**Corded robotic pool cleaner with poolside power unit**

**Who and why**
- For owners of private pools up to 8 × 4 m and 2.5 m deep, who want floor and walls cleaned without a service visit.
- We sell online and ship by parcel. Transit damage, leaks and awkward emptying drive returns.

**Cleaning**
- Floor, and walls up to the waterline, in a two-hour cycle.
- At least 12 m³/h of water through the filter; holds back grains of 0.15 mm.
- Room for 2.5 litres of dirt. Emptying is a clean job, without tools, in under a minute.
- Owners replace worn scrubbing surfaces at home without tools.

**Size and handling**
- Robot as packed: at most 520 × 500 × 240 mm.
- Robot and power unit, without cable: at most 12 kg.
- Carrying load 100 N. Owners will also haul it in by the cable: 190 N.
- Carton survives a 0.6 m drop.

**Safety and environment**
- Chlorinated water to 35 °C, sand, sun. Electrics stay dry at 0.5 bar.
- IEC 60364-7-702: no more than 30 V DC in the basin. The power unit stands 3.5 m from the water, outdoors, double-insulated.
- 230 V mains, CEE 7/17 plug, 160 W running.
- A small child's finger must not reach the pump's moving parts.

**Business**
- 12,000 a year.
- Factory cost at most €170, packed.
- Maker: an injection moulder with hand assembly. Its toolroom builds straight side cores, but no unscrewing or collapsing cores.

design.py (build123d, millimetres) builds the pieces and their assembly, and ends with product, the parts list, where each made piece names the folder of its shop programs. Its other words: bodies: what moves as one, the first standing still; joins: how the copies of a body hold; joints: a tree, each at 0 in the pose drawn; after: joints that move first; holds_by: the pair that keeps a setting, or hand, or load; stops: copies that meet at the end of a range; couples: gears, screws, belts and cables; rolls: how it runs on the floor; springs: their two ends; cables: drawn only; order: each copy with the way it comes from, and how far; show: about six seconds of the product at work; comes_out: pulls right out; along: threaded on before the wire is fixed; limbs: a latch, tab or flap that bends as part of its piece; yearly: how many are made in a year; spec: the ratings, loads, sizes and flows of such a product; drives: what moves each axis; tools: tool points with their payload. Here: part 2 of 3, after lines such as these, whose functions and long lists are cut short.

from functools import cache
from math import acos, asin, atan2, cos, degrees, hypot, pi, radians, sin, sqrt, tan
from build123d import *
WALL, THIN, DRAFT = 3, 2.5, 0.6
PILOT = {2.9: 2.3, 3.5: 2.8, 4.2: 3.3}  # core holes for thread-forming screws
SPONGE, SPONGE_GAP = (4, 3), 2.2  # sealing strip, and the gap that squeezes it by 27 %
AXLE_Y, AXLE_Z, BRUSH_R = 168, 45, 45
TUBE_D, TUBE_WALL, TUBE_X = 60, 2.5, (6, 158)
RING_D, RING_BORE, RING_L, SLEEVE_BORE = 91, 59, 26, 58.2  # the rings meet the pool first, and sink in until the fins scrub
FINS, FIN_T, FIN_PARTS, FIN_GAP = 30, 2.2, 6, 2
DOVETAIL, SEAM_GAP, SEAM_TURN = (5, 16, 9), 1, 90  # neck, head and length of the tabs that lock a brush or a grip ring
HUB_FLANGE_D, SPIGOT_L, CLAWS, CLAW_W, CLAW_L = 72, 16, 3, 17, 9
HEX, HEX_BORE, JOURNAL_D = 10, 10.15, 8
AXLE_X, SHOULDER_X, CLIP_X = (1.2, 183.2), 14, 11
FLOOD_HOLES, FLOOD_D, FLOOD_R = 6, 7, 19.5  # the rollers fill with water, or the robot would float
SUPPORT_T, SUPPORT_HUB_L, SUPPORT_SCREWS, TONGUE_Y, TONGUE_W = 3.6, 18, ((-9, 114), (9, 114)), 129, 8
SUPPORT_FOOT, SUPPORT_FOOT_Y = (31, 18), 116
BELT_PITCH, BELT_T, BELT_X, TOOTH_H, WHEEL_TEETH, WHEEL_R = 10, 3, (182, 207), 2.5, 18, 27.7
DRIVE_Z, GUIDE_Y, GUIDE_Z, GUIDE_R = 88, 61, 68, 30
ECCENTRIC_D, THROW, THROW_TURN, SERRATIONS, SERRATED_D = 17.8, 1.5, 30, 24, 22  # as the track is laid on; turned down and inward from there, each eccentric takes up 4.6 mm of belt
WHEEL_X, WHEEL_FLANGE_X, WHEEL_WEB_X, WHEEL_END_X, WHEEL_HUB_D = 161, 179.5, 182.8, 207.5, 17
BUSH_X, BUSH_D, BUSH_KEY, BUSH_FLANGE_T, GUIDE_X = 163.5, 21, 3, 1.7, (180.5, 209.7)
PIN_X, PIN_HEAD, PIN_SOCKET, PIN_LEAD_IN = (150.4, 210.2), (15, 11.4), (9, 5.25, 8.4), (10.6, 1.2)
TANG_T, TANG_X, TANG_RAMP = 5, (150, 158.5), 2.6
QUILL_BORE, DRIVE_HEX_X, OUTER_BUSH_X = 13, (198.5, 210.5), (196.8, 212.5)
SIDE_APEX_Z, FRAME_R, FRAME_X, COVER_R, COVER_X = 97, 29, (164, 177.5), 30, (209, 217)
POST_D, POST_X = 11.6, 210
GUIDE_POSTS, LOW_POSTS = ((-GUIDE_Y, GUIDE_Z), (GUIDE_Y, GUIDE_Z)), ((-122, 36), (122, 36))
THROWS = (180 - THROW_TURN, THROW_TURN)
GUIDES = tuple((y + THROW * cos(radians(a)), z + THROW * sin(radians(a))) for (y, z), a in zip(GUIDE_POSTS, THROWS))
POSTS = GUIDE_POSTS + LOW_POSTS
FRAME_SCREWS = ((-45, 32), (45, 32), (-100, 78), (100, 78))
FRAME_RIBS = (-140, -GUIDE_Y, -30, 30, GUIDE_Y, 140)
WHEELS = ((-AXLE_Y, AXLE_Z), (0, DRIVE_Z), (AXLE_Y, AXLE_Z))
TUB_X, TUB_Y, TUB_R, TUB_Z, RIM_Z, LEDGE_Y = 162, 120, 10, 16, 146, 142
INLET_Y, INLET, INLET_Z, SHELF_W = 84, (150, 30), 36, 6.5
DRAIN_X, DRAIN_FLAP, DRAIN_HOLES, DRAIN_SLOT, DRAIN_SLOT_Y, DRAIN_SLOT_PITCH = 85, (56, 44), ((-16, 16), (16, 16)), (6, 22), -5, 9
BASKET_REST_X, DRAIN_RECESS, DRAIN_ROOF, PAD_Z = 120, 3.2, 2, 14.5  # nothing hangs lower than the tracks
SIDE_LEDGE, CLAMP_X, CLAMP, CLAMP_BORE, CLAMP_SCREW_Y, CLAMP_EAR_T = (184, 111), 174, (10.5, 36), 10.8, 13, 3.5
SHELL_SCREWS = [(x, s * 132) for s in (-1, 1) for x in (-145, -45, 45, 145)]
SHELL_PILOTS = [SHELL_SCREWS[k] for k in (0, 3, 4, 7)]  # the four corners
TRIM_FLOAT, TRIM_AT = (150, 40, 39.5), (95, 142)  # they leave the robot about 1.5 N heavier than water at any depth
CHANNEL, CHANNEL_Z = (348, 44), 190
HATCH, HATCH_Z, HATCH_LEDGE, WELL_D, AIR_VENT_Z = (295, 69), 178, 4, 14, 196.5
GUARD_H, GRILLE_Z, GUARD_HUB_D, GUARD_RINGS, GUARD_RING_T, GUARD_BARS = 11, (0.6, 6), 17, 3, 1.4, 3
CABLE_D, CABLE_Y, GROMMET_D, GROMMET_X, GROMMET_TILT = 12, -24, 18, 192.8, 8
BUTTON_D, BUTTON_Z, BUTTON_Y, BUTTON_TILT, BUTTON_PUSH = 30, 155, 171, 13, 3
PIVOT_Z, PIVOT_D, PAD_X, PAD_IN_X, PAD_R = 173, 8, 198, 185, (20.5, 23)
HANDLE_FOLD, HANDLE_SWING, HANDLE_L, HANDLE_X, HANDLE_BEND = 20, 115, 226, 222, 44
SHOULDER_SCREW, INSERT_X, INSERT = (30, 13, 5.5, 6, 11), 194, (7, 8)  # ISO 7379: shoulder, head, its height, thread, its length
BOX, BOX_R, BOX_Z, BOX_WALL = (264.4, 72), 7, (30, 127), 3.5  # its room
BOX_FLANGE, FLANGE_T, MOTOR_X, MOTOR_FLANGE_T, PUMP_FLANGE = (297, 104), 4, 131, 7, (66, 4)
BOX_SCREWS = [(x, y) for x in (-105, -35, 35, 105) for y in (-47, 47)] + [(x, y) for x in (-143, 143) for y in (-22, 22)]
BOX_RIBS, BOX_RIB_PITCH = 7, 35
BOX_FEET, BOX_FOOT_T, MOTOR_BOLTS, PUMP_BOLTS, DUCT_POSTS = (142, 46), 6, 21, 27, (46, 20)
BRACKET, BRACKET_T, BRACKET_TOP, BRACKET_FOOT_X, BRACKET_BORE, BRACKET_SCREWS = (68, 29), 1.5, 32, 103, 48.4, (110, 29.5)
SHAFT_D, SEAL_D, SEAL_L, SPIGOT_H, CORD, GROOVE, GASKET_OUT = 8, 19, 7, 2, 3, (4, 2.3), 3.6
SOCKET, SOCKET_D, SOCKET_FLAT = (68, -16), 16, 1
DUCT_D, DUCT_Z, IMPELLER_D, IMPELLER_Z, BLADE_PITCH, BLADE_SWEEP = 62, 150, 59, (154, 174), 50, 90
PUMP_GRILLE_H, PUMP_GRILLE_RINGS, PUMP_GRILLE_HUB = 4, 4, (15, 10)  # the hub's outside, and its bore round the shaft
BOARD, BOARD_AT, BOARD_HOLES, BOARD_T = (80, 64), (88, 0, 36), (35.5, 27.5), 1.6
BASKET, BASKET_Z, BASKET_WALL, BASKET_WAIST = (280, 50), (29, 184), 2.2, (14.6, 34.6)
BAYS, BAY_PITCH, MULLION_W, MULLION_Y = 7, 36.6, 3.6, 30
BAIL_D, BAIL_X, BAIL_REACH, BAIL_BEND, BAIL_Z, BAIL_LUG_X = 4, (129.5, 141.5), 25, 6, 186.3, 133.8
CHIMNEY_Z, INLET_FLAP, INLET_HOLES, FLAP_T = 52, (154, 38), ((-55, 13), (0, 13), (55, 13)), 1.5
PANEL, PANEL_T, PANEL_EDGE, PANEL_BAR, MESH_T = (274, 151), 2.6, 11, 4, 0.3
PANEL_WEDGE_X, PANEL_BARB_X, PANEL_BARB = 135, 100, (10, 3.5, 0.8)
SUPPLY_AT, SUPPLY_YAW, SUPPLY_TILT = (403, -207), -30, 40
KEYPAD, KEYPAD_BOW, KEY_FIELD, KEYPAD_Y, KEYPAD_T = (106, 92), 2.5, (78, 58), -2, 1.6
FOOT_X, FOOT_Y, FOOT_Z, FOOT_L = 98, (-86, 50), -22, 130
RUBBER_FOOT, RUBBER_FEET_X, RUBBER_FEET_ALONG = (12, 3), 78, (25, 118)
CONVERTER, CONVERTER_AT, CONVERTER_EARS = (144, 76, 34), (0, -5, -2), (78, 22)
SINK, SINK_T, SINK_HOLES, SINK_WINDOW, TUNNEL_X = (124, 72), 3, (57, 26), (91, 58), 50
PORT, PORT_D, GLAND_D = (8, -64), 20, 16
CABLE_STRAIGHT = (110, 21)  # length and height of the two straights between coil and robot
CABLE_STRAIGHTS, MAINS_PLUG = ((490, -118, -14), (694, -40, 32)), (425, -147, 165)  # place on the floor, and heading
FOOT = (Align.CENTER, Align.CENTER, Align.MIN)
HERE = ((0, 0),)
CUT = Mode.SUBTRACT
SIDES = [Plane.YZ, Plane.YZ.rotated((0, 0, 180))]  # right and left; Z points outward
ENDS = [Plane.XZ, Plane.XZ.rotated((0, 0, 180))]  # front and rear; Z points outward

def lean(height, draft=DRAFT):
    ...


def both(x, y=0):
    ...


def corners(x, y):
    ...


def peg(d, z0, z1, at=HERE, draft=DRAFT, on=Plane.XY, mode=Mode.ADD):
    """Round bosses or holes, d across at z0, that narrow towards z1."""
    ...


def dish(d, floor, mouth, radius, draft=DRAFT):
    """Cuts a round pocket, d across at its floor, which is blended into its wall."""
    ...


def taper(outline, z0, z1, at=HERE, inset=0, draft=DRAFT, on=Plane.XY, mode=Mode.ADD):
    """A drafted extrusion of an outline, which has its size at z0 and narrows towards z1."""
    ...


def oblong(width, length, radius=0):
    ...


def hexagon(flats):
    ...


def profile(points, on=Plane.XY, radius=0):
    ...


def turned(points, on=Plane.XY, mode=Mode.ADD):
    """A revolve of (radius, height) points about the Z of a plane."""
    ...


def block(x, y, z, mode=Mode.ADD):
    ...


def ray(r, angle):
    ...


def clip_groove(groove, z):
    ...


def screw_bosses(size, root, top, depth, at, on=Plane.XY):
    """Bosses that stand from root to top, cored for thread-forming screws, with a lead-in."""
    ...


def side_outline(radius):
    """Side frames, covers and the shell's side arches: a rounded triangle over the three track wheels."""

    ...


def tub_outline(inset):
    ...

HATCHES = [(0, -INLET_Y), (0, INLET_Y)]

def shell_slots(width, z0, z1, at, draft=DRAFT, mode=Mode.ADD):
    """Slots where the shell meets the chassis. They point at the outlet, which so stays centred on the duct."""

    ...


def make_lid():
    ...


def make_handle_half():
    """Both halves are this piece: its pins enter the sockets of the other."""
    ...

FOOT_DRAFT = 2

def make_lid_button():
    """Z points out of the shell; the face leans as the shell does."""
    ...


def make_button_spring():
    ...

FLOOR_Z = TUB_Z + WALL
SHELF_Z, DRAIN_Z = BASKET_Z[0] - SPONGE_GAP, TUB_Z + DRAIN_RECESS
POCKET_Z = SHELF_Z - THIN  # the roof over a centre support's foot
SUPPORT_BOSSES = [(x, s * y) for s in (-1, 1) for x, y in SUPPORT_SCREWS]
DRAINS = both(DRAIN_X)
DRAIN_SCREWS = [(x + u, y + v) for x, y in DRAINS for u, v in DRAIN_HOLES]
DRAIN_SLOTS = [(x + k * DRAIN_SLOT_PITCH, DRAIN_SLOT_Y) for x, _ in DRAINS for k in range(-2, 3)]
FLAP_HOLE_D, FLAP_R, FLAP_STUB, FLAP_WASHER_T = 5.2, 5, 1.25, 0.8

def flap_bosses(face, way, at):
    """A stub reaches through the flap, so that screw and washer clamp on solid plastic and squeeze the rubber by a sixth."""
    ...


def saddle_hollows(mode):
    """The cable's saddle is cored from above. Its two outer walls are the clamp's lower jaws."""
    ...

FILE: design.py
def make_chassis():
    with BuildPart() as saddle:  # and a ledge that spreads the cable's pull along the rim
        taper(oblong(2 * SIDE_LEDGE[1], 2 * WALL + 0.4), TUB_X - 1, SIDE_LEDGE[0], [(0, RIM_Z)], on=SIDES[0])
        taper(oblong(CLAMP[1] + 0.4, 27, 2), TUB_X - 1, CLAMP_X + CLAMP[0] / 2, [(CABLE_Y, RIM_Z)], on=SIDES[0])
        split(bisect_by=Plane.XY.offset(RIM_Z), keep=Keep.BOTTOM)
    with BuildPart() as room:
        taper(tub_outline, FLOOR_Z, RIM_Z, inset=WALL, draft=-DRAFT)
        fillet(room.faces().sort_by(Axis.Z)[0].edges(), 2)
    with BuildPart() as tub:
        taper(tub_outline, TUB_Z, RIM_Z, draft=-DRAFT)
        fillet(tub.faces().sort_by(Axis.Z)[0].edges(), 5)
        taper(oblong(2 * TUB_X - 12, 2 * LEDGE_Y, 8), RIM_Z, RIM_Z - WALL)  # ledges for the shell
        add(saddle.part)
        add(room.part, mode=CUT)
        saddle_hollows(CUT)
        shell_slots(WELL_D + 3.6, RIM_Z, RIM_Z + 3, SHELL_PILOTS, 2)  # pilots for the shell's corner wells
        shell_slots(WELL_D + 0.4, RIM_Z, RIM_Z + 3, SHELL_PILOTS, -3, CUT)
        peg(8.6, RIM_Z - WALL, RIM_Z - 13, SHELL_SCREWS)
        peg(PILOT[4.2] + 0.1, RIM_Z, RIM_Z - 11, SHELL_SCREWS, mode=CUT)
        for side in SIDES:
            screw_bosses(4.2, TUB_X - 1, FRAME_X[1] - WALL, 12, FRAME_SCREWS, side)
            peg(WHEEL_HUB_D + 1.5, TUB_X - 5, TUB_X + 2, WHEELS[1:2], -DRAFT, side, CUT)
        # inlets, each on a hollow shelf that carries the basket's lower seal
        taper(oblong(*INLET, 6), FLOOR_Z, SHELF_Z, HATCHES, -SHELF_W)
        taper(oblong(*INLET, 6), SHELF_Z, INLET_Z, HATCHES)
        taper(oblong(*INLET, 6), TUB_Z, POCKET_Z, HATCHES, THIN - SHELF_W, mode=CUT)
        taper(oblong(*INLET, 6), POCKET_Z, INLET_Z, HATCHES, THIN, mode=CUT)
        taper(oblong(2, 44), FLOOR_Z, BASKET_Z[0], corners(BASKET_REST_X, INLET_Y))
        # drains, sunk with their flaps and screws
        taper(oblong(*DRAIN_FLAP, FLAP_R), FLOOR_Z, DRAIN_Z + DRAIN_ROOF, DRAINS, -4, 3)
        taper(oblong(*DRAIN_FLAP, FLAP_R), TUB_Z, DRAIN_Z, DRAINS, -1.2, 3, mode=CUT)
        taper(oblong(*DRAIN_SLOT, 2), DRAIN_Z, DRAIN_Z + DRAIN_ROOF, DRAIN_SLOTS, mode=CUT)
        flap_bosses(DRAIN_Z, -1, DRAIN_SCREWS)
        # seats for the motor unit
        peg(8.6, TUB_Z, PAD_Z, [*corners(*BOX_FEET), (0, 0)])
        peg(3, FLOOR_Z, PAD_Z + WALL, mode=CUT)  # the middle one takes the sprue
        screw_bosses(4.2, FLOOR_Z, BOX_Z[0] - FLANGE_T, 9.6, corners(*BOX_FEET))
        # a centre support's foot is sunk in the floor, and its tongue stands in the ledge
        for s in (-1, 1):
            taper(oblong(SUPPORT_FOOT[0] + 2 * WALL, 14), FLOOR_Z, SHELF_Z, [(0, s * (TUB_Y - 9))])
            taper(oblong(SUPPORT_FOOT[0] + 0.6, SUPPORT_FOOT[1] + 1.4, 1), TUB_Z, POCKET_Z, [(0, s * SUPPORT_FOOT_Y)], mode=CUT)
            taper(oblong(SUPPORT_T + 0.2, TONGUE_W + 0.2), RIM_Z, RIM_Z - WALL, [(0, s * TONGUE_Y)], draft=-3, mode=CUT)
        peg(7.2, SHELF_Z, POCKET_Z + 12, SUPPORT_BOSSES)
        peg(PILOT[3.5] + 0.1, POCKET_Z, POCKET_Z + 10.2, SUPPORT_BOSSES, mode=CUT)
    return tub.part


def make_cable_clamp():
    """Z is 0 on the saddle. Two jaws squeeze the cable's sheath by a tenth."""
    with BuildPart() as clamp:
        taper(oblong(*CLAMP, 2), 0, CLAMP_EAR_T, draft=1)
        taper(oblong(CLAMP[0] - 0.4, 2 * CLAMP_SCREW_Y - 8.8, 1.5), CLAMP_EAR_T, CABLE_D / 2 + 2.7, draft=1)
        fillet(clamp.faces().sort_by(Axis.Z)[-1].edges(), 1)
        taper(oblong(CLAMP[0] - 2 * THIN, CABLE_D + 0.6, 0.5), 0, CABLE_D / 2 + 0.3, draft=1, mode=CUT)
        peg(CLAMP_BORE, -CLAMP[0], CLAMP[0], draft=0, on=Plane.YZ, mode=CUT)
        peg(4.6, 0, CLAMP_EAR_T, [(0, s * CLAMP_SCREW_Y) for s in (-1, 1)], 1, mode=CUT)
    return clamp.part


def rubber_flap(size, holes):
    with BuildPart() as flap:
        with BuildSketch():
            RectangleRounded(*size, FLAP_R)
            with Locations(*holes):
                Circle(FLAP_HOLE_D / 2, mode=CUT)
        extrude(amount=FLAP_T)
    return flap.part


def make_drain_flap():
    return rubber_flap(DRAIN_FLAP, DRAIN_HOLES)


def make_inlet_flap():
    return rubber_flap(INLET_FLAP, INLET_HOLES)


def make_trim_float():
    """Hangs under the chassis' ledge, over two of its bosses, and leaves room for button and centre support; Z is 0 at its top."""
    bosses = [(x - TRIM_AT[0], y - TRIM_AT[1]) for x, y in SHELL_SCREWS if x > 0 and y > 0]
    with BuildPart() as foam:
        taper(oblong(*TRIM_FLOAT[:2], 6), 0, -TRIM_FLOAT[2], draft=1)
        fillet(foam.faces().sort_by(Axis.Z)[0].edges(), 3)
        peg(9.2, 0, -11, bosses, 1, mode=CUT)
    return foam.part


def make_centre_support():
    """Lies as at the rear: X is fore and aft, Y up, Z across. Both half axles run in its hub.
    The web is held at both ends of its back, by its screwed foot and by a tongue in the chassis' ledge."""
    foot, heel, ledge = POCKET_Z - SUPPORT_T, SUPPORT_FOOT_Y - SUPPORT_FOOT[1] / 2, RIM_Z - WALL - 0.3
    near, far = TONGUE_Y - TONGUE_W / 2, TONGUE_Y + TONGUE_W / 2
    back = [(TUB_Y + 0.2 + lean(z - TUB_Z), z) for z in (ledge, POCKET_Z - 0.2)]
    tongue = [(far + 2, ledge), (far, ledge), (far, RIM_Z - 0.8), (far - 0.6, RIM_Z - 0.2), (near + 0.6, RIM_Z - 0.2), (near, RIM_Z - 0.8), (near, ledge)]
    with BuildPart() as support:
        with BuildSketch():
            Polygon((heel + 1, POCKET_Z - 0.2), (heel + 1, TUB_Z), (TUB_Y + 14, TUB_Z), (AXLE_Y + 3, AXLE_Z - 6), (AXLE_Y + 3, AXLE_Z + 6), (TUB_Y + 27, AXLE_Z + 30), *tongue, *back, align=None)
        extrude(amount=SUPPORT_T / 2, both=True)
        for way in (-1, 1):
            peg(15, 0, way * SUPPORT_HUB_L / 2, [(AXLE_Y, AXLE_Z)])
            peg(JOURNAL_D + 0.2, 0, way * SUPPORT_HUB_L / 2, [(AXLE_Y, AXLE_Z)], -DRAFT, mode=CUT)
            taper(oblong(SUPPORT_FOOT[1], SUPPORT_T), 0, way * SUPPORT_FOOT[0] / 2, [(SUPPORT_FOOT_Y, foot + SUPPORT_T / 2)])
        peg(3.9, -POCKET_Z - 1, 1 - foot, [(y, x) for x, y in SUPPORT_SCREWS], 0, Plane.XZ, CUT)
    return support.part


# ---------------------------------------------------------------- tracks; X is fore and aft, Y up, Z outward
def serrated(inset):
    with BuildSketch() as plan:
        Polygon(*(ray(SERRATED_D / 2 - inset - k % 2, 180 * k / SERRATIONS) for k in range(2 * SERRATIONS)), align=None)
    return plan.sketch


def make_side_frame():
    rim, face = FRAME_X
    with BuildPart() as room:
        taper(side_outline(FRAME_R), rim, face - WALL, inset=THIN, draft=1)
        fillet(room.faces().sort_by(Axis.Z)[-1].edges(), 1)
    with BuildPart() as frame:
        taper(side_outline(FRAME_R), rim, face, draft=1)
        add(room.part, mode=CUT)
        peg(BUSH_D + 6, face - WALL, rim, WHEELS)
        for x in FRAME_RIBS:  # ribs
            top = AXLE_Z + FRAME_R + (SIDE_APEX_Z - AXLE_Z) * (1 - abs(x) / AXLE_Y) - 0.4
            low = AXLE_Z - FRAME_R + 1.4
            taper(oblong(1.8, top - low), face - WALL, rim + 2, [(x, (top + low) / 2)])
        peg(11.4, face - WALL, face - WALL - 3, FRAME_SCREWS, 2)  # pilots on the chassis' bosses
        peg(8.7, face - WALL, face - WALL - 3, FRAME_SCREWS, -3, mode=CUT)
        peg(SERRATED_D + 4, face, GUIDE_X[0] - 0.6, GUIDE_POSTS)  # serrated sockets lock the eccentrics
        taper(serrated, face, GUIDE_X[0], GUIDE_POSTS, -0.1, -1, mode=CUT)
        peg(POST_D, face, POST_X, POSTS)
        peg(POST_D, face - WALL, rim + 1, GUIDE_POSTS)
        peg(POST_D - 4.6, rim, POST_X - 14, POSTS, mode=CUT)
        peg(PILOT[4.2] + 0.1, POST_X, POST_X - 12, POSTS, mode=CUT)
        peg(BUSH_D, face, rim, WHEELS, mode=CUT)
        taper(oblong(BUSH_KEY + 0.3, BUSH_KEY + 0.3), face, face - 9, [(x, z + BUSH_D / 2) for x, z in WHEELS], mode=CUT)  # keyways
        peg(4.6, face - WALL, face, FRAME_SCREWS, 0, mode=CUT)
    return frame.part


def make_bush():
    """Polyethylene does not swell in water. Its key keeps it from turning, and the wheel keeps it in."""
    top = FRAME_X[1] + BUSH_FLANGE_T
    with BuildPart() as bush:
        peg(BUSH_D - 0.2, FRAME_X[1], BUSH_X)
        taper(oblong(BUSH_KEY, BUSH_KEY), FRAME_X[1], FRAME_X[1] - 8, [(0, BUSH_D / 2)])
        peg(BUSH_D + 7, FRAME_X[1], top)
        peg(WHEEL_HUB_D + 0.35, top, BUSH_X, mode=CUT)
        chamfer(bush.faces().sort_by(Axis.Z)[0].outer_wire().edges(), 0.4)
        chamfer(bush.faces().sort_by(Axis.Z)[-1].inner_wires()[0].edges(), 0.4)
    return bush.part


def make_thrust_washer():
    with BuildPart() as washer:
        peg(BUSH_D + 7, WHEEL_X + 0.1, BUSH_X - 0.3, draft=1)
        peg(WHEEL_HUB_D + 0.2, WHEEL_X + 0.1, BUSH_X - 0.3, draft=1, mode=CUT)
    return washer.part


def belt_run(lift):
    """The track's lines and arcs, clockwise, lift outside its toothed face. It passes over the drive wheel and under both guide wheels."""
    out, back = WHEEL_R + lift, lift - BELT_T - GUIDE_R
    wheels = [(Vector(*at), r) for at, r in zip((WHEELS[0], GUIDES[0], WHEELS[1], GUIDES[1], WHEELS[2]), (out, back, out, back, out))]
    pairs = list(zip(wheels, wheels[1:] + wheels[:1]))
    normals = [atan2((b - a).Y, (b - a).X) + acos((r - s) / (b - a).length) for (a, r), (b, s) in pairs]
    edges = []
    for k, ((a, r), (b, s)) in enumerate(pairs):
        come, leave = normals[k - 1], normals[k]
        wrap = -((come - leave) % (2 * pi)) if r > 0 else (leave - come) % (2 * pi)
        edges.append(Edge.make_three_point_arc(*(a + Vector(cos(t), sin(t)) * r for t in (come, come + wrap / 2, leave))))
        edges.append(Edge.make_line(*(c + Vector(cos(leave), sin(leave)) * q for c, q in ((a, r), (b, s)))))
    return edges


PITCH_LIFT = WHEEL_TEETH * BELT_PITCH / (2 * pi) - WHEEL_R


@cache
def belt_teeth():
    """Place and heading of each tooth on the pitch line, from the top of the drive wheel on."""
    run = belt_run(PITCH_LIFT)
    length = sum(e.length for e in run)
    count, first = round(length / BELT_PITCH), sum(e.length for e in run[:4]) + run[4].length / 2
    teeth = []
    for k in range(count):
        s = (first + k * length / count) % length
        for e in run:
            if s <= e.length:
                teeth.append((e @ (s / e.length), e % (s / e.length)))
                break
            s -= e.length
    return teeth


def wheel_phase(x, z):
    """The angle at which a wheel's gaps take the track's teeth."""
    crest = Vector(x, z) + (Vector(x, 0).normalized() if x else Vector(0, 1)) * WHEEL_R
    tooth = min((place for place, _ in belt_teeth()), key=lambda p: (p - crest).length)
    return degrees(atan2(tooth.Y - z, tooth.X - x))


def make_track():
    """The belt as it runs; its teeth have the T10 form."""
    root, tip = -PITCH_LIFT, -PITCH_LIFT - TOOTH_H
    with BuildPart() as track:
        with BuildSketch(Plane.XY.offset(BELT_X[0])):
            add(Face(Wire(belt_run(BELT_T))))
            add(Face(Wire(belt_run(0))), mode=CUT)
            with Locations(*[Location(place, degrees(atan2(way.Y, way.X))) for place, way in belt_teeth()]):
                Polygon((-1.7, tip), (1.7, tip), (2.9, root + 0.8), (-2.9, root + 0.8), align=None)
        extrude(amount=BELT_X[1] - BELT_X[0], dir=(0, 0, 1))
    return track.part


def toothed(inset):
    r = WHEEL_R - inset
    with BuildSketch() as plan:
        Circle(r)
        with PolarLocations(r, WHEEL_TEETH):
            Polygon((-TOOTH_H - 0.3, -1.9 - inset), (1, -3.5 - inset), (1, 3.5 + inset), (-TOOTH_H - 0.3, 1.9 + inset), align=None, mode=CUT)
    return plan.sketch


WHEEL_WAIST = WHEEL_X + 10


def pulley(hub_end):
    """Flange, toothed rim, web and inner journal of a wheel that the track runs on."""
    rim = WHEEL_FLANGE_X + 2
    with BuildPart() as wheel:
        peg(2 * (WHEEL_R + BELT_T), WHEEL_FLANGE_X, rim, draft=1)
        taper(toothed, rim, WHEEL_END_X)
        dish(2 * (WHEEL_R - TOOTH_H) - 4, WHEEL_WEB_X, WHEEL_END_X, 0.8)
        for k in range(6):  # ribs
            taper(oblong(14, 1.6), WHEEL_WEB_X, WHEEL_WEB_X + 10, [(16.5, 0)], on=Plane.XY.rotated((0, 0, 60 * k + 10)))
        peg(WHEEL_HUB_D, WHEEL_FLANGE_X, hub_end)
        chamfer(wheel.faces().sort_by(Axis.Z)[0].edges(), 0.5)
    return wheel.part


def make_track_wheel():
    with BuildPart() as wheel:
        add(pulley(WHEEL_X))
        for end in (WHEEL_X, WHEEL_WEB_X):
            taper(hexagon(HEX_BORE), WHEEL_WAIST, end, draft=-DRAFT, mode=CUT)
    return wheel.part


def make_drive_wheel():
    """It runs in a bush at each side of the track. The drive pin is free in its hub, and holds it only at the far end."""
    shoulder, (mouth, floor) = OUTER_BUSH_X[0] - 0.3, DRIVE_HEX_X
    with BuildPart() as wheel:
        add(pulley(BUSH_X))
        peg(WHEEL_HUB_D + 3.2, WHEEL_WEB_X, shoulder)
        peg(WHEEL_HUB_D, shoulder, OUTER_BUSH_X[1])
        chamfer(wheel.faces().sort_by(Axis.Z)[-1].edges(), 0.5)
        peg(QUILL_BORE, BUSH_X, mouth - 1.6, mode=CUT)
        peg(QUILL_BORE - 2 * lean(mouth - 1.6 - BUSH_X), mouth - 1.6, mouth + 0.4, draft=35, mode=CUT)  # lead-in
        taper(hexagon(HEX_BORE), floor, mouth - 1.6, draft=-DRAFT, mode=CUT)
        peg(6, floor, OUTER_BUSH_X[1], draft=1, mode=CUT)
    return wheel.part


def make_guide_wheel():
    """Its flange keeps the track on the wheels. A T10 belt asks for 60 mm of a wheel on its back."""
    inner, outer = GUIDE_X
    with BuildPart() as wheel:
        peg(2 * GUIDE_R, BELT_X[1] + 0.5, inner + 1)
        chamfer(wheel.faces().sort_by(Axis.Z)[0].edges(), 1)
        peg(2 * GUIDE_R + 5, BELT_X[1] + 0.5, outer, draft=1)
        dish(2 * GUIDE_R - 4.6, outer - THIN, inner, 0.8)
        peg(ECCENTRIC_D + 4.6, outer - THIN, inner)
        for k in range(3):
            taper(oblong(2 * GUIDE_R - 3, 1.5), outer - THIN, inner + 8, on=Plane.XY.rotated((0, 0, 60 * k)))
        peg(ECCENTRIC_D + 0.25, inner, outer, mode=CUT)
        peg(ECCENTRIC_D + 1.2, inner, inner + 0.6, draft=45, mode=CUT)  # lead-in
    return wheel.part


def make_eccentric():
    """A guide wheel's axle, which tightens the track to 45 N. It is turned on its post by a forked key, and pushed home; the cover then keeps its teeth in."""
    foot, end = GUIDE_X[0] - 0.3, GUIDE_X[1]
    with BuildPart() as sleeve:
        taper(serrated, foot, FRAME_X[1], draft=1)
        peg(ECCENTRIC_D, foot, end, [(THROW, 0)])
        peg(POST_D + 0.1, FRAME_X[1], end, mode=CUT)
        peg(POST_D + 1, FRAME_X[1], FRAME_X[1] + 0.6, draft=45, mode=CUT)  # lead-in
        taper(oblong(THIN, 2 * ECCENTRIC_D), end, end - 2, draft=2, mode=CUT)
    return sleeve.part


def hex_bar(z0, z1):
    extrude(Pos(0, 0, z0) * hexagon(HEX)(0), z1 - z0)


AXLE_THREAD, CLIP_GROOVE = (5, 12), (6, 0.75)  # M5; groove for DIN 6799 size 6
HEX_R = HEX / 2 / cos(radians(30))


def make_axle():
    (tip, end), r = AXLE_X, JOURNAL_D / 2 - 0.02
    with BuildPart() as axle:
        hex_bar(tip, end)
        turned([(0, tip), (r - 0.5, tip), (r, tip + 0.5), (r, SHOULDER_X), (HEX_R + 1, SHOULDER_X), (HEX_R + 1, end - 2), (HEX_R - 1, end), (0, end)], mode=Mode.INTERSECT)
        clip_groove(CLIP_GROOVE, CLIP_X)
        d, depth = AXLE_THREAD
        turned([(0, end), (d / 2, end), (d / 2, end - depth), (2.1, end - depth), (2.1, end - depth - 3), (0, end - depth - 4.25)], mode=CUT)
    return axle.part


def make_drive_pin():
    """A floating shaft: the socket in its head takes the gearmotor's tang, the end of its hexagon the drive wheel.
    Each joint lets it lean by a degree, so the motor may stand 0.7 mm off the wheel's axis and still take torque alone."""
    (start, tip), head_r, head_l = PIN_X, PIN_HEAD[0] / 2, PIN_HEAD[1]
    with BuildPart() as pin:
        hex_bar(start, tip)
        turned([(0, start), (HEX_R + 1, start), (HEX_R + 1, tip - 2.5), (HEX_R - 1.5, tip), (0, tip)], mode=Mode.INTERSECT)
        turned([(0, start), (head_r - 0.5, start), (head_r, start + 0.5), (head_r, start + head_l), (0, start + head_l)])
        taper(oblong(*PIN_SOCKET[:2]), start, start + PIN_SOCKET[2], draft=0, mode=CUT)
        turned([(0, start), (PIN_LEAD_IN[0] / 2, start), (PIN_SOCKET[1] / 2 - 0.1, start + PIN_LEAD_IN[1]), (0, start + PIN_LEAD_IN[1])], mode=CUT)
    return pin.part


# ---------------------------------------------------------------- rollers; Z is the axle, outward from the middle of the robot
BORE_D = TUBE_D - 2 * TUBE_WALL
BRUSH_X = (TUBE_X[0] + RING_L, TUBE_X[1])
SLEEVE_R = TUBE_D / 2 + WALL
FLOODS = [(FLOOD_R * cos(2 * pi * k / FLOOD_HOLES), FLOOD_R * sin(2 * pi * k / FLOOD_HOLES)) for k in range(FLOOD_HOLES)]


def ring(outside, inside, z0, z1):
    peg(outside, z0, z1, draft=0)
    peg(inside, z0, z1, draft=0, mode=CUT)


def make_roller_tube():
    with BuildPart() as tube:
        ring(TUBE_D, BORE_D, *TUBE_X)
    return tube.part


def make_grip_ring():
    """It opens at a seam with one dovetail tab, so the owner changes it in place, as a brush."""
    seam = Plane.YZ.rotated((0, 0, SEAM_TURN))
    with BuildPart() as foam:
        ring(RING_D, RING_BORE, TUBE_X[0], BRUSH_X[0])
        extrude(seam.location * roller_seam((TUBE_X[0], BRUSH_X[0]), 2), BRUSH_R + 1, dir=seam.z_dir, mode=CUT)
    return foam.part


def make_outer_hub():
    face = TUBE_X[1]
    with BuildPart() as hub:
        peg(HUB_FLANGE_D, face, face - CLAW_L, draft=1)
        peg(2 * SLEEVE_R + 0.2, face, face - CLAW_L, draft=-1, mode=CUT)
        with BuildPart(mode=Mode.INTERSECT):  # claws key the brush
            for k in range(CLAWS):
                taper(oblong(20, CLAW_W), face, face - CLAW_L, [(SLEEVE_R, 0)], draft=2, on=Plane.XY.rotated((0, 0, 360 * k / CLAWS)))
        peg(HUB_FLANGE_D, face, WHEEL_X, draft=1)
        peg(BORE_D - 0.9, face, face - SPIGOT_L, draft=0.8)  # slides into the tube as it is extruded
        dish(BORE_D - 5.8, face, face - SPIGOT_L, 1, 1)
        for k in range(3):
            taper(oblong(BORE_D - 3.8, 1.6), face, face - 10, on=Plane.XY.rotated((0, 0, 60 * k + 30)))
        peg(WHEEL_HUB_D, face, face - SPIGOT_L)
        taper(hexagon(HEX_BORE), WHEEL_X, face - SPIGOT_L, draft=-DRAFT, mode=CUT)
        peg(FLOOD_D, WHEEL_X, face, FLOODS, 1, mode=CUT)
    return hub.part


def make_inner_hub():
    """Dished, to make room for the centre support; it sits between the axle's shoulder and clip."""
    face, web = TUBE_X[0], TUBE_X[0] + SPIGOT_L
    with BuildPart() as hub:
        peg(HUB_FLANGE_D + 8, face, face - WALL, draft=1)
        peg(BORE_D - 0.05, face, web)
        dish(BORE_D - 5.6, web - THIN, face - WALL, 1, 1)
        peg(WHEEL_HUB_D, web - THIN, CLIP_X + CLIP_GROOVE[1] + 0.25)
        peg(WHEEL_HUB_D, web, web + 8)
        taper(hexagon(HEX_BORE), SHOULDER_X, web + 8, draft=-DRAFT, mode=CUT)
        peg(JOURNAL_D + 0.15, SHOULDER_X, CLIP_X, draft=-1, mode=CUT)
        peg(FLOOD_D, web - THIN, web, FLOODS, 0, mode=CUT)
    return hub.part


BRUSH_STEP = (BRUSH_X[1] - BRUSH_X[0]) / FIN_PARTS


@cache
def brush_fin(number):
    """It stands along X from the mat's face. The slits of neighbours are staggered, and two fins end short of each claw."""
    row, height = number % 2, BRUSH_R - SLEEVE_R
    z0, z1 = BRUSH_X[0], BRUSH_X[1] - (CLAW_L + 0.3) * ((number + 1) % (FINS // CLAWS) < 2)
    slits = [(0, z) for k in range(FIN_PARTS) if (z := z0 + (k + 1 - row / 2) * BRUSH_STEP) < z1 - 5]
    with BuildPart() as fin:
        taper(oblong(FIN_T, z1 - z0 - 0.2), -0.5, height, [(0, (z0 + z1) / 2)], draft=1, on=Plane.YZ)
        taper(oblong(2 * FIN_T, FIN_GAP), height - 4, height + 1, slits, draft=-1, on=Plane.YZ, mode=CUT)
    return fin.part


def roller_seam(ends, parts):
    """The gap between the two ends of a brush's mat or a grip ring, seen from outside; X runs round the roller."""
    (z0, z1), (neck, head, length) = ends, DOVETAIL
    x = length / 2
    tabs = [(u, z0 + k * (z1 - z0) / parts + v / 2) for k in range(1, parts) for u, v in ((-x, -neck), (x, -head), (x, head), (-x, neck))]
    with BuildSketch() as end:
        Polygon((-2 * length, z0 - 3), (-x, z0 - 3), *tabs, (-x, z1 + 3), (-2 * length, z1 + 3), align=None)
        fillet([corner for corner in end.vertices() if z0 < corner.Y < z1], 1.5)
    with BuildSketch() as gap:
        for way, mode in ((1, Mode.ADD), (-1, CUT)):
            add(Face(end.wire().offset_2d(way * SEAM_GAP / 2)), mode=mode)
        with Locations((0, (z0 + z1) / 2)):
            Rectangle(2 * length, z1 - z0 + 2, mode=Mode.INTERSECT)
    return gap.sketch


def make_brush():
    """A soft mat with rows of slit fins. It opens at a seam of dovetail tabs and is stretched round its tube, so the owner changes it in place."""
    seam = Plane.YZ.rotated((0, 0, SEAM_TURN))
    with BuildPart() as brush:
        ring(2 * SLEEVE_R, SLEEVE_BORE, *BRUSH_X)
        add([Rot(0, 0, 360 / FINS * (k + 0.5)) * Pos(SLEEVE_R, 0) * brush_fin(k % (FINS // CLAWS)) for k in range(FINS)])
        extrude(seam.location * roller_seam(BRUSH_X, FIN_PARTS), BRUSH_R + 1, dir=seam.z_dir, mode=CUT)
    return brush.part


# ---------------------------------------------------------------- motor unit
BOX_TOP = BOX_Z[1] + BOX_WALL
BRACKET_X, BRACKET_SEAT_Z = MOTOR_X - MOTOR_FLANGE_T, DRIVE_Z + BRACKET_TOP
BRACKET_BOSSES = corners(*BRACKET_SCREWS)
PUMP_HOLES = corners(PUMP_BOLTS, PUMP_BOLTS)
SEAL_STACK = SPIGOT_H + 2 * SEAL_L + 0.5
BOARD_SCREWS = [(BOARD_AT[0] + x, y) for x, y in corners(*BOARD_HOLES)]
box_outline, flange_outline = oblong(*BOX, BOX_R), oblong(*BOX_FLANGE, 6)


SEAT_Z, SEAT_W, SEAT_STOCK = (DRIVE_Z - 27, DRIVE_Z + 28), 6, 0.1


def make_motor_box(machined=True):
    """Open below. The gearmotors lie against ribs in its ends, and all three motors hang from blind bosses in its roof,
    so that only the shafts and the socket pass the wall."""
    mouth, roof = BOX_Z
    with BuildPart() as room:
        taper(box_outline, mouth, roof)
        fillet(room.faces().sort_by(Axis.Z)[-1].edges(), 1.2)
        taper(oblong(2 * (1 + SEAT_STOCK), SEAT_W), SEAT_Z[0], roof, corners(MOTOR_X + 1, MOTOR_BOLTS), draft=-DRAFT, mode=CUT)
        if machined:  # the ribs are milled square to the shafts
            block((-MOTOR_X, MOTOR_X), (-MOTOR_BOLTS - SEAT_W, MOTOR_BOLTS + SEAT_W), (mouth, SEAT_Z[1]))
    with BuildPart() as box:
        taper(box_outline, mouth, BOX_TOP, inset=-BOX_WALL)
        fillet(box.faces().sort_by(Axis.Z)[-1].edges(), 3)
        taper(flange_outline, mouth, mouth + FLANGE_T)
        peg(7.2, mouth + FLANGE_T, mouth + 12, BOX_SCREWS)
        peg(9, mouth + FLANGE_T, mouth + BOX_FOOT_T, corners(*BOX_FEET))
        taper(oblong(2, BOX_FLANGE[1] - 4), mouth + FLANGE_T, mouth + 10, [((k - BOX_RIBS // 2) * BOX_RIB_PITCH, 0) for k in range(BOX_RIBS)])
        for side in SIDES:
            peg(SEAL_D + 6.4, MOTOR_X + 2, MOTOR_X + SEAL_STACK, WHEELS[1:2], on=side)
        peg(SEAL_D + 6.4, BOX_TOP, roof + SEAL_STACK)
        add(room.part, mode=CUT)
        screw_bosses(3.5, BOX_TOP, DUCT_Z - THIN, 18 - THIN, corners(*DUCT_POSTS))  # they carry the pump grille, and the duct on it
        screw_bosses(3.5, roof, BRACKET_SEAT_Z, 8.6, BRACKET_BOSSES)
        peg(7.6, BOX_TOP, roof + 12, PUMP_HOLES)
        peg(PILOT[3.5] + 0.1, roof, roof + 9.6, PUMP_HOLES, mode=CUT)
        for side, start, at in [(side, MOTOR_X, WHEELS[1:2]) for side in SIDES] + [(Plane.XY, roof, HERE)]:  # reamed seats for lip seals 8 x 19 x 7
            peg(SEAL_D if machined else SEAL_D - 0.15, start + SEAL_STACK, start - 1, at, 0 if machined else DRAFT, side, CUT)
            peg(SEAL_D + 1, start + SEAL_STACK, start + SEAL_STACK - 0.6, at, 45, side, CUT)
        taper(socket_hole(SOCKET_D), roof, BOX_TOP, [SOCKET], draft=-1, mode=CUT)  # the flat clocks the socket
        peg(PILOT[3.5] + 0.1, mouth, mouth + 10.2, BOX_SCREWS, mode=CUT)
        peg(4.6, mouth, mouth + BOX_FOOT_T, corners(*BOX_FEET), -1, mode=CUT)
    return box.part


def make_motor_bracket():
    """Lies as the gearmotor does: its leg is screwed to the back of the motor's flange, its foot to the box's roof."""
    t, (width, below) = BRACKET_T, BRACKET
    with BuildPart() as bracket:
        with BuildSketch(Plane.YZ) as section:
            Polygon((-below, BRACKET_X), (-below, BRACKET_X - t), (BRACKET_TOP - t, BRACKET_X - t), (BRACKET_TOP - t, BRACKET_FOOT_X), (BRACKET_TOP, BRACKET_FOOT_X), (BRACKET_TOP, BRACKET_X), align=None)
            for corner, radius in (((BRACKET_TOP, BRACKET_X), 2 * t), ((BRACKET_TOP - t, BRACKET_X - t), t)):
                fillet(section.vertices().sort_by_distance(corner)[0], radius)
        extrude(amount=width / 2, both=True)
        fillet(bracket.edges().filter_by(Axis.Z).group_by(Axis.Y)[0] + bracket.edges().filter_by(Axis.Y).group_by(Axis.Z)[0], 2)
        peg(BRACKET_BORE, BRACKET_X, BRACKET_X - t, draft=0, mode=CUT)
        peg(4.5, BRACKET_X, BRACKET_X - t, corners(MOTOR_BOLTS, MOTOR_BOLTS), 0, mode=CUT)
        peg(4, -BRACKET_TOP, t - BRACKET_TOP, both(*BRACKET_SCREWS[::-1]), 0, Plane.XZ, CUT)
    return bracket.part


def make_box_cover():
    top, under = BOX_Z[0], BOX_Z[0] - FLANGE_T
    with BuildPart() as cover:
        taper(flange_outline, top, under)
        taper(oblong(84, 56, 12), under, under - 4, draft=30)  # a dish under the pump motor's brush cap
        taper(oblong(84, 56, 12), top, top - 4.5, inset=0.6, draft=30, mode=CUT)
        with BuildPart():  # a lip pilots it in the box
            taper(box_outline, top, top + 3, inset=0.25, draft=3)
            taper(box_outline, top, top + 3, inset=2.2, draft=-1, mode=CUT)
        with BuildPart(mode=CUT):
            taper(box_outline, top, top - GROOVE[1], inset=-GASKET_OUT - GROOVE[0] / 2, draft=2)
            taper(box_outline, top, top - GROOVE[1], inset=GROOVE[0] / 2 - GASKET_OUT, draft=-2, mode=CUT)
        screw_bosses(2.9, top, BOARD_AT[2], 8.4, BOARD_SCREWS)
        peg(11.4, under, under - 3, corners(*BOX_FEET)[::3], 2)  # pilots on two of the chassis' bosses
        peg(8.5, under, under - 3, corners(*BOX_FEET)[::3], -5, mode=CUT)
        peg(3.9, top, under, BOX_SCREWS, -1, mode=CUT)
        peg(4.6, top, under, corners(*BOX_FEET), -1, mode=CUT)
    return cover.part


def cord(outline, d):
    """A sealing cord, laid along an outline."""
    path = outline.faces()[0].outer_wire()
    with BuildPart() as seal:
        with BuildSketch(Plane(path @ 0, z_dir=path % 0)):
            Circle(d / 2)
        sweep(path=path)
    return seal.part


def make_box_gasket():
    return cord(box_outline(-GASKET_OUT), CORD)


def make_pump_grille():
    """Clamped under the pump duct. Its slots of 4.6 mm keep a small child's finger from the impeller while a basket is out."""
    top, low, mouth, (hub, bore) = DUCT_Z, DUCT_Z - PUMP_GRILLE_H, DUCT_D + 10, PUMP_GRILLE_HUB
    pitch = ((mouth - hub) / 2 + GUARD_RING_T) / (PUMP_GRILLE_RINGS + 1)
    with BuildPart() as grille:
        taper(oblong(2 * DUCT_POSTS[0] + 12, 2 * DUCT_POSTS[1] + 12, 6), top, top - THIN)
        peg(mouth + 4, top, low)
        peg(mouth, top, low, draft=-1, mode=CUT)
        for k in range(PUMP_GRILLE_RINGS, 0, -1):
            peg(hub + 2 * k * pitch, top, low, draft=1)
            peg(hub + 2 * (k * pitch - GUARD_RING_T), top, low, draft=-1, mode=CUT)
        for k in range(GUARD_BARS):
            taper(oblong(mouth + 2, 1.7), top, low, draft=1, on=Plane.XY.rotated((0, 0, 180 * k / GUARD_BARS)))
        peg(hub, top, low, draft=1)
        peg(bore, top, low, draft=-1, mode=CUT)
        peg(3.9, top, top - THIN, corners(*DUCT_POSTS), -1, mode=CUT)
    return grille.part


def make_pump_duct():
    """A bell mouth leads the water to the impeller."""
    r, top = DUCT_D / 2, CHANNEL_Z
    with BuildPart() as duct:
        taper(oblong(2 * DUCT_POSTS[0] + 12, 2 * DUCT_POSTS[1] + 12, 6), DUCT_Z, DUCT_Z + THIN)
        turned([(0, DUCT_Z), (r + 7, DUCT_Z), (r + 6.9, DUCT_Z + THIN), (r + 2.4, DUCT_Z + 7), (r + 2.05, top - 0.6), (r + 1.5, top), (0, top)])
        turned([(0, DUCT_Z), (r + 5, DUCT_Z), (r + 1.8, DUCT_Z + 3), (r + 0.3, DUCT_Z + 7), (r, top), (0, top)], mode=CUT)
        peg(3.9, DUCT_Z, DUCT_Z + THIN, corners(*DUCT_POSTS), -1, mode=CUT)
    return duct.part


PUMP_END_D, PUMP_FLAT, BLADE_T, BLADE_Z, IMPELLER_HUB_D = 6, 2.3, 2, IMPELLER_Z[0] + 3, 13


BLADE_STATIONS = [(t, BLADE_Z + BLADE_PITCH * t / 360) for t in range(0, BLADE_SWEEP + 1, 15)]  # turn and height of a blade's mid surface


def radial(turn, r0, r1, low, high):
    return Rot(0, 0, -turn) * profile([(r0, low), (r1, low), (r1, high), (r0, high)], Plane.XZ)


def under_blade(r0, r1):
    """The room between a blade and the hub's foot, wider below."""
    low = IMPELLER_Z[0]
    stations = [(-3, low - 0.5), *((t, z - BLADE_T / 4) for t, z in BLADE_STATIONS), (BLADE_SWEEP + 10, low - 0.5)]
    return loft([radial(t, r0, r1, low - 1, z) for t, z in stations], ruled=True, mode=Mode.PRIVATE)


def d_shape(d, flat):
    def outline(inset):
        with BuildSketch() as plan:
            Circle(d / 2 - inset)
            with Locations((flat - inset + d / 2, 0)):
                Rectangle(d, d, mode=CUT)
        return plan.sketch

    return outline


def socket_hole(thread):
    """The panel cut-out for a socket with a flat on its shank."""
    return d_shape(thread + 0.3, thread / 2 - SOCKET_FLAT + 0.15)

def make_impeller():
    """Three helical blades lift the water when it turns counter-clockwise, seen from above."""
    low, top = IMPELLER_Z
    blade = loft([radial(t, 5, IMPELLER_D / 2, z - BLADE_T / 2, z + BLADE_T / 2) for t, z in BLADE_STATIONS])
    with BuildPart() as relief:  # under the blades the hub's draft runs the other way
        with PolarLocations(0, 3):
            add(under_blade(4.5, IMPELLER_HUB_D))
        peg(IMPELLER_HUB_D - 0.8, top, low - 2, draft=0.8, mode=CUT)
    with BuildPart() as impeller:
        peg(IMPELLER_HUB_D, low, top, draft=0.8)
        chamfer(impeller.faces().sort_by(Axis.Z)[-1].edges(), 1)
        add(relief.part, mode=CUT)
        with PolarLocations(0, 3):
            add(blade)
        taper(d_shape(PUMP_END_D + 0.05, PUMP_FLAT + 0.03), top - 3, low, draft=-DRAFT, mode=CUT)
        peg(3.3, top - 3, top, draft=-1, mode=CUT)
    return impeller.part


# ---------------------------------------------------------------- filter baskets
BASKET_FLOOR, WINDOW_X, WINDOW_Z = BASKET_Z[0] + BASKET_WALL, BASKET[0] / 2 - 12, (BASKET_Z[0] + 14, BASKET_Z[1] - 8)
PANEL_FOOT_Z = BASKET_FLOOR + 0.05


def basket_outline(inset):
    """The ends are set in, which leaves a slot of the whole height at each corner."""
    with BuildSketch() as plan:
        add(oblong(*BASKET, 3)(inset))
        with Locations(*both(BASKET[0] / 2)):
            add(oblong(*BASKET_WAIST, 2)(-inset), mode=CUT)
    return plan.sketch


def make_basket():
    """Each long side has a window. A filter panel slides in behind it, overlaps its edge all round, and leans on its mullions.
    The floor lies on one seal and the flange on another, so that no water passes the mesh by."""
    low, top = BASKET_Z
    with BuildPart() as mullions:
        for end in ENDS:
            taper(oblong(MULLION_W, top - low), BASKET[1] / 2 - WALL, MULLION_Y, [((k - BAYS / 2) * BAY_PITCH, (low + top) / 2) for k in range(1, BAYS)], on=end)
        foot = BASKET[1] / 2 - 1  # their sloping feet lead the basket into its hatch
        extrude(profile([(-foot, low + 1), (foot, low + 1), (foot + 8, low + 17), (foot + 8, top - 1), (-foot - 8, top - 1), (-foot - 8, low + 17)], Plane.YZ), BASKET[0], both=True, mode=Mode.INTERSECT)
    with BuildPart() as basket:
        taper(basket_outline, low, top, draft=-DRAFT)
        taper(oblong(*HATCH, 6), top, top - THIN, inset=0.6)
        taper(oblong(2 * WINDOW_X, WINDOW_Z[1] - WINDOW_Z[0], 3), -BASKET[1], BASKET[1], [(0, sum(WINDOW_Z) / 2)], draft=0, on=Plane.XZ, mode=CUT)
        add(mullions.part)
        taper(basket_outline, BASKET_FLOOR, top, inset=BASKET_WALL, draft=-DRAFT, mode=CUT)
        taper(oblong(*INLET, 6), BASKET_FLOOR, CHIMNEY_Z, inset=-0.5 - BASKET_WALL)
        taper(oblong(*INLET, 6), low, CHIMNEY_Z - BASKET_WALL, inset=-0.2, mode=CUT)
        taper(oblong(*INLET, 6), low, low + 1.2, inset=-1.2, draft=45, mode=CUT)  # lead-in
        taper(oblong(INLET[0] - 8, INLET[1] - 7, 4), CHIMNEY_Z - BASKET_WALL, CHIMNEY_Z, [(0, -2.5)], mode=CUT)
        flap_bosses(CHIMNEY_Z, 1, INLET_HOLES)
        taper(oblong(WALL, 11, 1), top, BAIL_Z + 5, both(BAIL_LUG_X), draft=1)  # eyes for the bail
        peg(BAIL_D + 0.3, -BASKET[0] / 2, BASKET[0] / 2, [(0, BAIL_Z)], 0, Plane.YZ, CUT)
    return basket.part


def make_basket_handle():
    """A wire bail, sprung into the basket's eyes along X. Folded on the flange, it leaves the whole mouth open."""
    tip, leg = BAIL_X
    with BuildPart() as bail:
        with BuildLine() as path:
            FilletPolyline((-tip, 0), (-leg, 0), (-leg, BAIL_REACH), (leg, BAIL_REACH), (leg, 0), (tip, 0), radius=BAIL_BEND)
        with BuildSketch(Plane.YZ.offset(-tip)):
            Circle(BAIL_D / 2)
        sweep(path=path.wire())
    return bail.part


def make_filter_frame():
    """Y runs down the basket, and Z out of it. Wedges fill the slots' draft, and two barbs snap under the window's upper edge."""
    low, (barb_w, barb_l, barb_h) = PANEL[1] / 2, PANEL_BARB
    height, catch = (PANEL[1] - 2 * PANEL_EDGE - PANEL_BAR) / 2, low - (WINDOW_Z[1] - 0.2 - PANEL_FOOT_Z)
    slot = (BASKET[1] - BASKET_WAIST[1]) / 2 - 2 * BASKET_WALL - PANEL_T - 0.15
    with BuildPart() as frame:
        with BuildPart():
            extrude(profile([(low - 1, 0), (low - 2, -slot), (1.5 - low, -slot - 2 * lean(PANEL[1] - 1.5)), (1 - low, 0)], Plane.YZ), PANEL[0], both=True)
            taper(oblong(2, PANEL[1]), 0, -5, both(PANEL_WEDGE_X), draft=1, mode=Mode.INTERSECT)
        taper(oblong(*PANEL, 3), 0, PANEL_T, draft=1)
        windows = [((k - BAYS // 2) * BAY_PITCH, s * (height + PANEL_BAR) / 2) for k in range(BAYS) for s in (-1, 1)]
        taper(oblong(BAY_PITCH - PANEL_BAR, height, 3), 0, PANEL_T, windows, draft=-2, mode=CUT)
        for x in (-PANEL_BARB_X, PANEL_BARB_X):
            barb = [(catch, PANEL_T), (catch + barb_l, PANEL_T), (catch + 0.5, PANEL_T + barb_h), (catch, PANEL_T + barb_h)]
            extrude(profile(barb, Plane.YZ.offset(x)), barb_w / 2, both=True)
    return frame.part


# ---------------------------------------------------------------- bought parts
def make_filter_mesh():
    with BuildPart() as mesh:
        extrude(oblong(2 * PANEL_WEDGE_X - 4, PANEL[1] - 6, 3)(0), -MESH_T)
    return mesh.part


def sponge_seal(outline, inset, width=SPONGE[0]):
    """A sealing strip, laid inside an outline; Z is 0 on its adhesive face."""
    with BuildPart() as strip:
        extrude(outline(inset), SPONGE[1])
        extrude(outline(inset + width), SPONGE[1], mode=CUT)
    return strip.part


SPIGOT_R = SEAL_D / 2 - 0.03  # each motor's spigot centres it in the seals' seat


def make_gearmotor():
    """Z is its shaft, as on the right side; square flange, planetary gearbox, motor, Hall sensor cap."""
    face = MOTOR_X
    with BuildPart() as motor:
        turned([(0, face - 92), (17, face - 92), (17, face - 85), (21, face - 85), (21, face - 33), (24, face - 33), (24, face), (SPIGOT_R, face), (SPIGOT_R, face + SPIGOT_H), (0, face + SPIGOT_H)])
        extrude(Pos(0, 0, face) * oblong(54, 54, 5)(0), -MOTOR_FLANGE_T)
        peg(4, face, face - MOTOR_FLANGE_T, corners(MOTOR_BOLTS, MOTOR_BOLTS), 0, mode=CUT)
        peg(SHAFT_D + 0.06, face + SPIGOT_H, face - 22, draft=0, mode=CUT)
    return motor.part


def make_gearmotor_shaft():
    """The tang's flats run out in ramps, which the seals' lips slide over."""
    root, tip = TANG_X
    with BuildPart() as shaft:
        peg(SHAFT_D, MOTOR_X - 21.9, tip, draft=0)
        chamfer(shaft.faces().sort_by(Axis.Z)[-1].edges(), 0.8)
        for s in (-1, 1):
            flat = [(s * SHAFT_D / 2, root - TANG_RAMP), (s * TANG_T / 2, root), (s * TANG_T / 2, tip), (s * SHAFT_D / 2, tip)]
            extrude(profile(flat, Plane.YZ), SHAFT_D, both=True, mode=CUT)
    return shaft.part


BRUSH_CAP_Z, BRUSH_TURN = 35, 20


def make_pump_motor():
    face = BOX_Z[1]
    with BuildPart() as motor:
        turned([(0, BRUSH_CAP_Z - 4), (11, BRUSH_CAP_Z - 4), (12, BRUSH_CAP_Z), (30, BRUSH_CAP_Z), (31.5, BRUSH_CAP_Z + 12), (31.5, face), (SPIGOT_R, face), (SPIGOT_R, face + SPIGOT_H), (0, face + SPIGOT_H)])
        extrude(Pos(0, 0, face) * oblong(PUMP_FLANGE[0], PUMP_FLANGE[0], 6)(0), -PUMP_FLANGE[1])
        with Locations(Location((0, 0, BRUSH_CAP_Z + 5), BRUSH_TURN)):  # brush holders
            Box(88, 10, 10)
        peg(3.9, face, face - PUMP_FLANGE[1], PUMP_HOLES, 0, mode=CUT)
        peg(SHAFT_D + 0.06, face + SPIGOT_H, BRUSH_CAP_Z, draft=0, mode=CUT)
    return motor.part


def make_pump_shaft():
    """A cone leads the seals' lips up from its thin end, on which the impeller is clamped."""
    low, top = IMPELLER_Z
    with BuildPart() as shaft:
        turned([(0, BRUSH_CAP_Z + 0.1), (SHAFT_D / 2, BRUSH_CAP_Z + 0.1), (SHAFT_D / 2, low - 4), (PUMP_END_D / 2, low - 0.5), (0, low - 0.5)])
        extrude(Pos(0, 0, low - 0.5) * d_shape(PUMP_END_D, PUMP_FLAT)(0), top - low - 2.5)
        peg(3, top, top - 14, draft=0, mode=CUT)
    return shaft.part


def make_shaft_seal():
    r, out = SHAFT_D / 2, SEAL_D / 2 + 0.1  # its rubber coat stands 0.2 over the seat
    with BuildPart() as seal:
        turned([(out, 0), (out, SEAL_L), (out - 1.5, SEAL_L), (out - 1.5, 1.5), (r + 2, 1.5), (r + 2, SEAL_L - 1), (r - 0.1, SEAL_L - 2), (r + 0.6, 2), (r - 0.05, 0.6), (r + 0.5, 0)])
    return seal.part


def make_desiccant():
    with BuildPart() as pack:
        Box(64, 48, 10, align=FOOT)
        fillet(pack.edges(), 4)
    return pack.part


def panel_socket(thread, flange):
    """Z is 0 on the panel's outside; the plug's coupling ring screws on the barrel, and a flat on its shank clocks it."""
    with BuildPart() as socket:
        turned([(0, -14), (thread / 2 - 3, -14), (thread / 2 - 3, -10), (thread / 2, -10), (thread / 2, 0), (flange / 2, 0), (flange / 2, 3), (thread / 2, 3), (thread / 2, 9), (0, 9)])
        block((thread / 2 - SOCKET_FLAT, thread), (-thread, thread), (-10, 0), CUT)
    return socket.part


def angle_plug(thread, ring_d, axis_z):
    """Coupling ring and elbow; the cable leaves along X."""
    with BuildPart() as plug:
        peg(ring_d, 3, 10, draft=0)
        peg(ring_d - 3, 10, axis_z + 8.5, draft=0)
        chamfer(plug.faces().sort_by(Axis.Z)[-1].edges(), 2)
        peg(CABLE_D + 4, 0, ring_d / 2 + 12, [(0, axis_z)], 2, Plane.YZ)
        peg(thread, 3, 9, draft=0, mode=CUT)
    return plug.part


def lock_nut(thread, flats):
    with BuildPart() as nut:
        extrude(hexagon(flats)(0), 4)
        peg(thread, 0, 4, draft=0, mode=CUT)
    return nut.part


def make_mains_gland():
    with BuildPart() as gland:
        turned([(3.6, -8), (8, -8), (8, 0), (7.6, 0), (7.6, 5.5), (10.6, 5.5), (10.6, 19), (10, 20), (7.6, 25), (3.6, 25)])
        extrude(hexagon(19)(0), 3.5)
        peg(7.2, -8, 25, draft=0, mode=CUT)
    return gland.part


def make_mains_plug():
    """CEE 7/17; the pins point along Z."""
    with BuildPart() as plug:
        turned([(0, -48), (5.5, -48), (7, -30), (16, -20), (18, -18), (18, 0), (0, 0)])
        peg(4.8, 0, 19, both(9.5), 0)
    return plug.part


def make_converter():
    """Potted, and cooled through its base plate; Z is 0 on its ears."""
    with BuildPart() as converter:
        extrude(oblong(*CONVERTER[:2], 3)(0), -CONVERTER[2])
        extrude(oblong(2 * CONVERTER_EARS[0] + 10, 2 * CONVERTER_EARS[1] + 12, 3)(0), -2)
        peg(3.9, 0, -2, corners(*CONVERTER_EARS), 0, mode=CUT)
        peg(3, -CONVERTER[2], 7 - CONVERTER[2], corners(*SINK_HOLES), 0, mode=CUT)
    return converter.part


def make_handle_pin():
    """ISO 7379 shoulder screw; Z is 0 under its head."""
    length, head, height, d, thread_l = SHOULDER_SCREW
    r, tip = PIVOT_D / 2 - 0.01, -length - thread_l
    with BuildPart() as screw:
        turned([(0, tip), (d / 2 - 0.6, tip), (d / 2, tip + 0.6), (d / 2, -length), (r - 0.3, -length), (r, 0.3 - length), (r, 0), (head / 2, 0), (head / 2, height - 0.6), (head / 2 - 0.6, height), (0, height)])
        taper(hexagon(4), height, height - 3.3, draft=0, mode=CUT)
    return screw.part


def make_grommet():
    r = GROMMET_D / 2
    with BuildPart() as grommet:
        turned([(CABLE_D / 2, -5), (r + 2, -5), (r + 3, -2.2), (r + 0.1, -2.2), (r + 0.1, 2.2), (r + 3, 2.2), (r + 2, 4.5), (CABLE_D / 2 + 2, 5), (CABLE_D / 2 + 1, 14), (CABLE_D / 2, 14)])
    return grommet.part


def pan_screw(d, length, head, height, point):
    """Z is 0 under the head; the shank ends in a point or a chamfer."""
    tip = (0.1 * d, 0.8 * d) if point else (0.38 * d, 0.12 * d)
    with BuildPart() as screw:
        turned([(0, -length), (tip[0], -length), (d / 2, tip[1] - length), (d / 2, 0), (head / 2, 0), (head / 2, 0.55 * height), (0.32 * head, height), (0, height)])
        with Locations((0, 0, height)):
            for turn in (0, 90):
                Box(0.5 * head, 0.12 * head, height, rotation=(0, 0, turn), mode=CUT)
    return screw.part


def tapping(d, length):
    return pan_screw(d, length, 1.9 * d, 0.83 * d, True)


def iso7045(d, length):
    return pan_screw(d, length, *{3: (5.6, 2.4), 4: (8, 3.1), 5: (9.5, 3.7)}[d], False)


def rubber_foot(d, height):
    with BuildPart() as foot:
        turned([(0, 0), (d / 2, 0), (d / 2 - 1, -height), (0, -height)])
    return foot.part


def washer(bore, outside, thickness):
    with BuildPart() as disc:
        ring(outside, bore, 0, thickness)
    return disc.part


def dowel(d, length):
    with BuildPart() as pin:
        peg(d, 0, length, draft=0)
        chamfer(pin.edges().filter_by(GeomType.CIRCLE), d / 10)
    return pin.part


def e_clip(size, thickness):
    """DIN 6799, open towards X."""
    with BuildPart() as clip:
        ring(2 * size, size, 0, thickness)
        block((0, 2 * size), (-0.43 * size, 0.43 * size), (0, thickness), CUT)
    return clip.part


# ---------------------------------------------------------------- where the pieces go
FLIP = Rot(180, 0, 0)
HANDS = (1, -1)  # right, left
ROLLERS = [(s, y) for s in HANDS for y in (-AXLE_Y, AXLE_Y)]
HALF_TURNS = [Rot(0, 0, 0), Rot(0, 0, 180)]  # front, rear


def on_side(s, u=0, z=0, x=0, turn=0):
    return SIDES[s < 0].location * Pos(u, z, x) * Rot(0, 0, turn)


def at_height(points, z):
    return [Pos(x, y, z) for x, y in points]


def on_sides(points, x):
    return [on_side(s, u, z, x) for s in HANDS for u, z in points]


ROLLER_AT = [on_side(s, s * y, AXLE_Z, turn=wheel_phase(s * y, AXLE_Z)) for s, y in ROLLERS]
DRIVE_AT = [on_side(s, 0, DRIVE_Z, turn=wheel_phase(0, DRIVE_Z)) for s in HANDS]
MOTOR_AT = on_sides(WHEELS[1:2], 0)
SEAL_AT = [start * Pos(0, 0, SPIGOT_H + k * SEAL_L) for start in on_sides(WHEELS[1:2], MOTOR_X) + [Pos(0, 0, BOX_Z[1])] for k in (0, 1)]
BASKET_AT = [turn * Pos(0, -INLET_Y, 0) for turn in HALF_TURNS]
PANEL_AT = [place * turn * Pos(0, BASKET[1] / 2 - BASKET_WALL - PANEL_T, PANEL_FOOT_Z) * Rot(-90 - DRAFT, 0, 0) * Pos(0, -PANEL[1] / 2, 0)
            for place in BASKET_AT for turn in HALF_TURNS]
BUTTON_AT = [end.location * Pos(0, BUTTON_Z) for end in ENDS]
HANDLE_AT = Pos(0, 0, PIVOT_Z) * Rot(-HANDLE_FOLD, 0, 0)
BAIL_DROP = degrees(asin((BAIL_Z - BASKET_Z[1] - BAIL_D / 2) / BAIL_REACH))  # folded, a bail lies on the flange
BAIL_AT = [place * Pos(0, 0, BAIL_Z) * Rot(-BAIL_DROP, 0, 0) for place in BASKET_AT]
BUSH_AT = [on_side(s, s * y, AXLE_Z) for s, y in ROLLERS] + MOTOR_AT + [place * Rot(0, 180, 0) for place in on_sides(WHEELS[1:2], OUTER_BUSH_X[1] + BUSH_X)]
ECCENTRIC_AT = [on_side(s, *post, turn=turn) for s in HANDS for post, turn in zip(GUIDE_POSTS, THROWS)]
FLAP_WASHER_AT = [place * FLIP for place in at_height(DRAIN_SCREWS, DRAIN_Z - FLAP_STUB)] + [place * at for place in BASKET_AT for at in at_height(INLET_HOLES, CHIMNEY_Z + FLAP_STUB)]
PIVOT_AT = [on_side(s, 0, PIVOT_Z, turn=90) for s in HANDS]
SOCKET_AT = Pos(*SOCKET, BOX_TOP)
GROMMET_AT = on_side(1, CABLE_Y, RIM_Z, GROMMET_X) * Rot(-GROMMET_TILT, 0, 0)
SUPPLY_LIFT = -FOOT_Y[0] * sin(radians(SUPPLY_TILT)) - FOOT_Z * cos(radians(SUPPLY_TILT)) + RUBBER_FOOT[1]
CASE = Pos(*SUPPLY_AT, SUPPLY_LIFT) * Rot(0, 0, SUPPLY_YAW) * Rot(SUPPLY_TILT, 0, 0)
KEYS_AT = CASE * Pos(0, KEYPAD_Y, 0)
RUBBER_FEET_AT = [CASE * Pos(0, FOOT_Y[0], FOOT_Z) * Rot(-SUPPLY_TILT, 0, 0) * Pos(x, y) for along in RUBBER_FEET_ALONG for x, y in both(RUBBER_FEET_X, along)]
GLAND_AT, PORT_AT = (CASE * on_side(s, s * PORT[0], PORT[1], FOOT_X - lean(PORT[1], FOOT_DRAFT)) * Rot(FOOT_DRAFT, 0, 0) for s in HANDS)
SUPPLY_PLUG_AT, SUPPLY_PLUG_AXIS = PORT_AT * Rot(0, 0, 220), 24
STRAIGHT_AT = [Pos(x, y, CABLE_STRAIGHT[1]) * Rot(0, 0, heading) for x, y, heading in CABLE_STRAIGHTS]
MAINS_PLUG_AT = Pos(*MAINS_PLUG[:2], 18) * Rot(0, 0, MAINS_PLUG[2]) * Rot(0, 90, 0) * Rot(0, 0, 90)

if __name__ == "__main__":
    lid, lid_button, spring, handle_half, handle_pin = make_lid(), make_lid_button(), make_button_spring(), make_handle_half(), make_handle_pin()
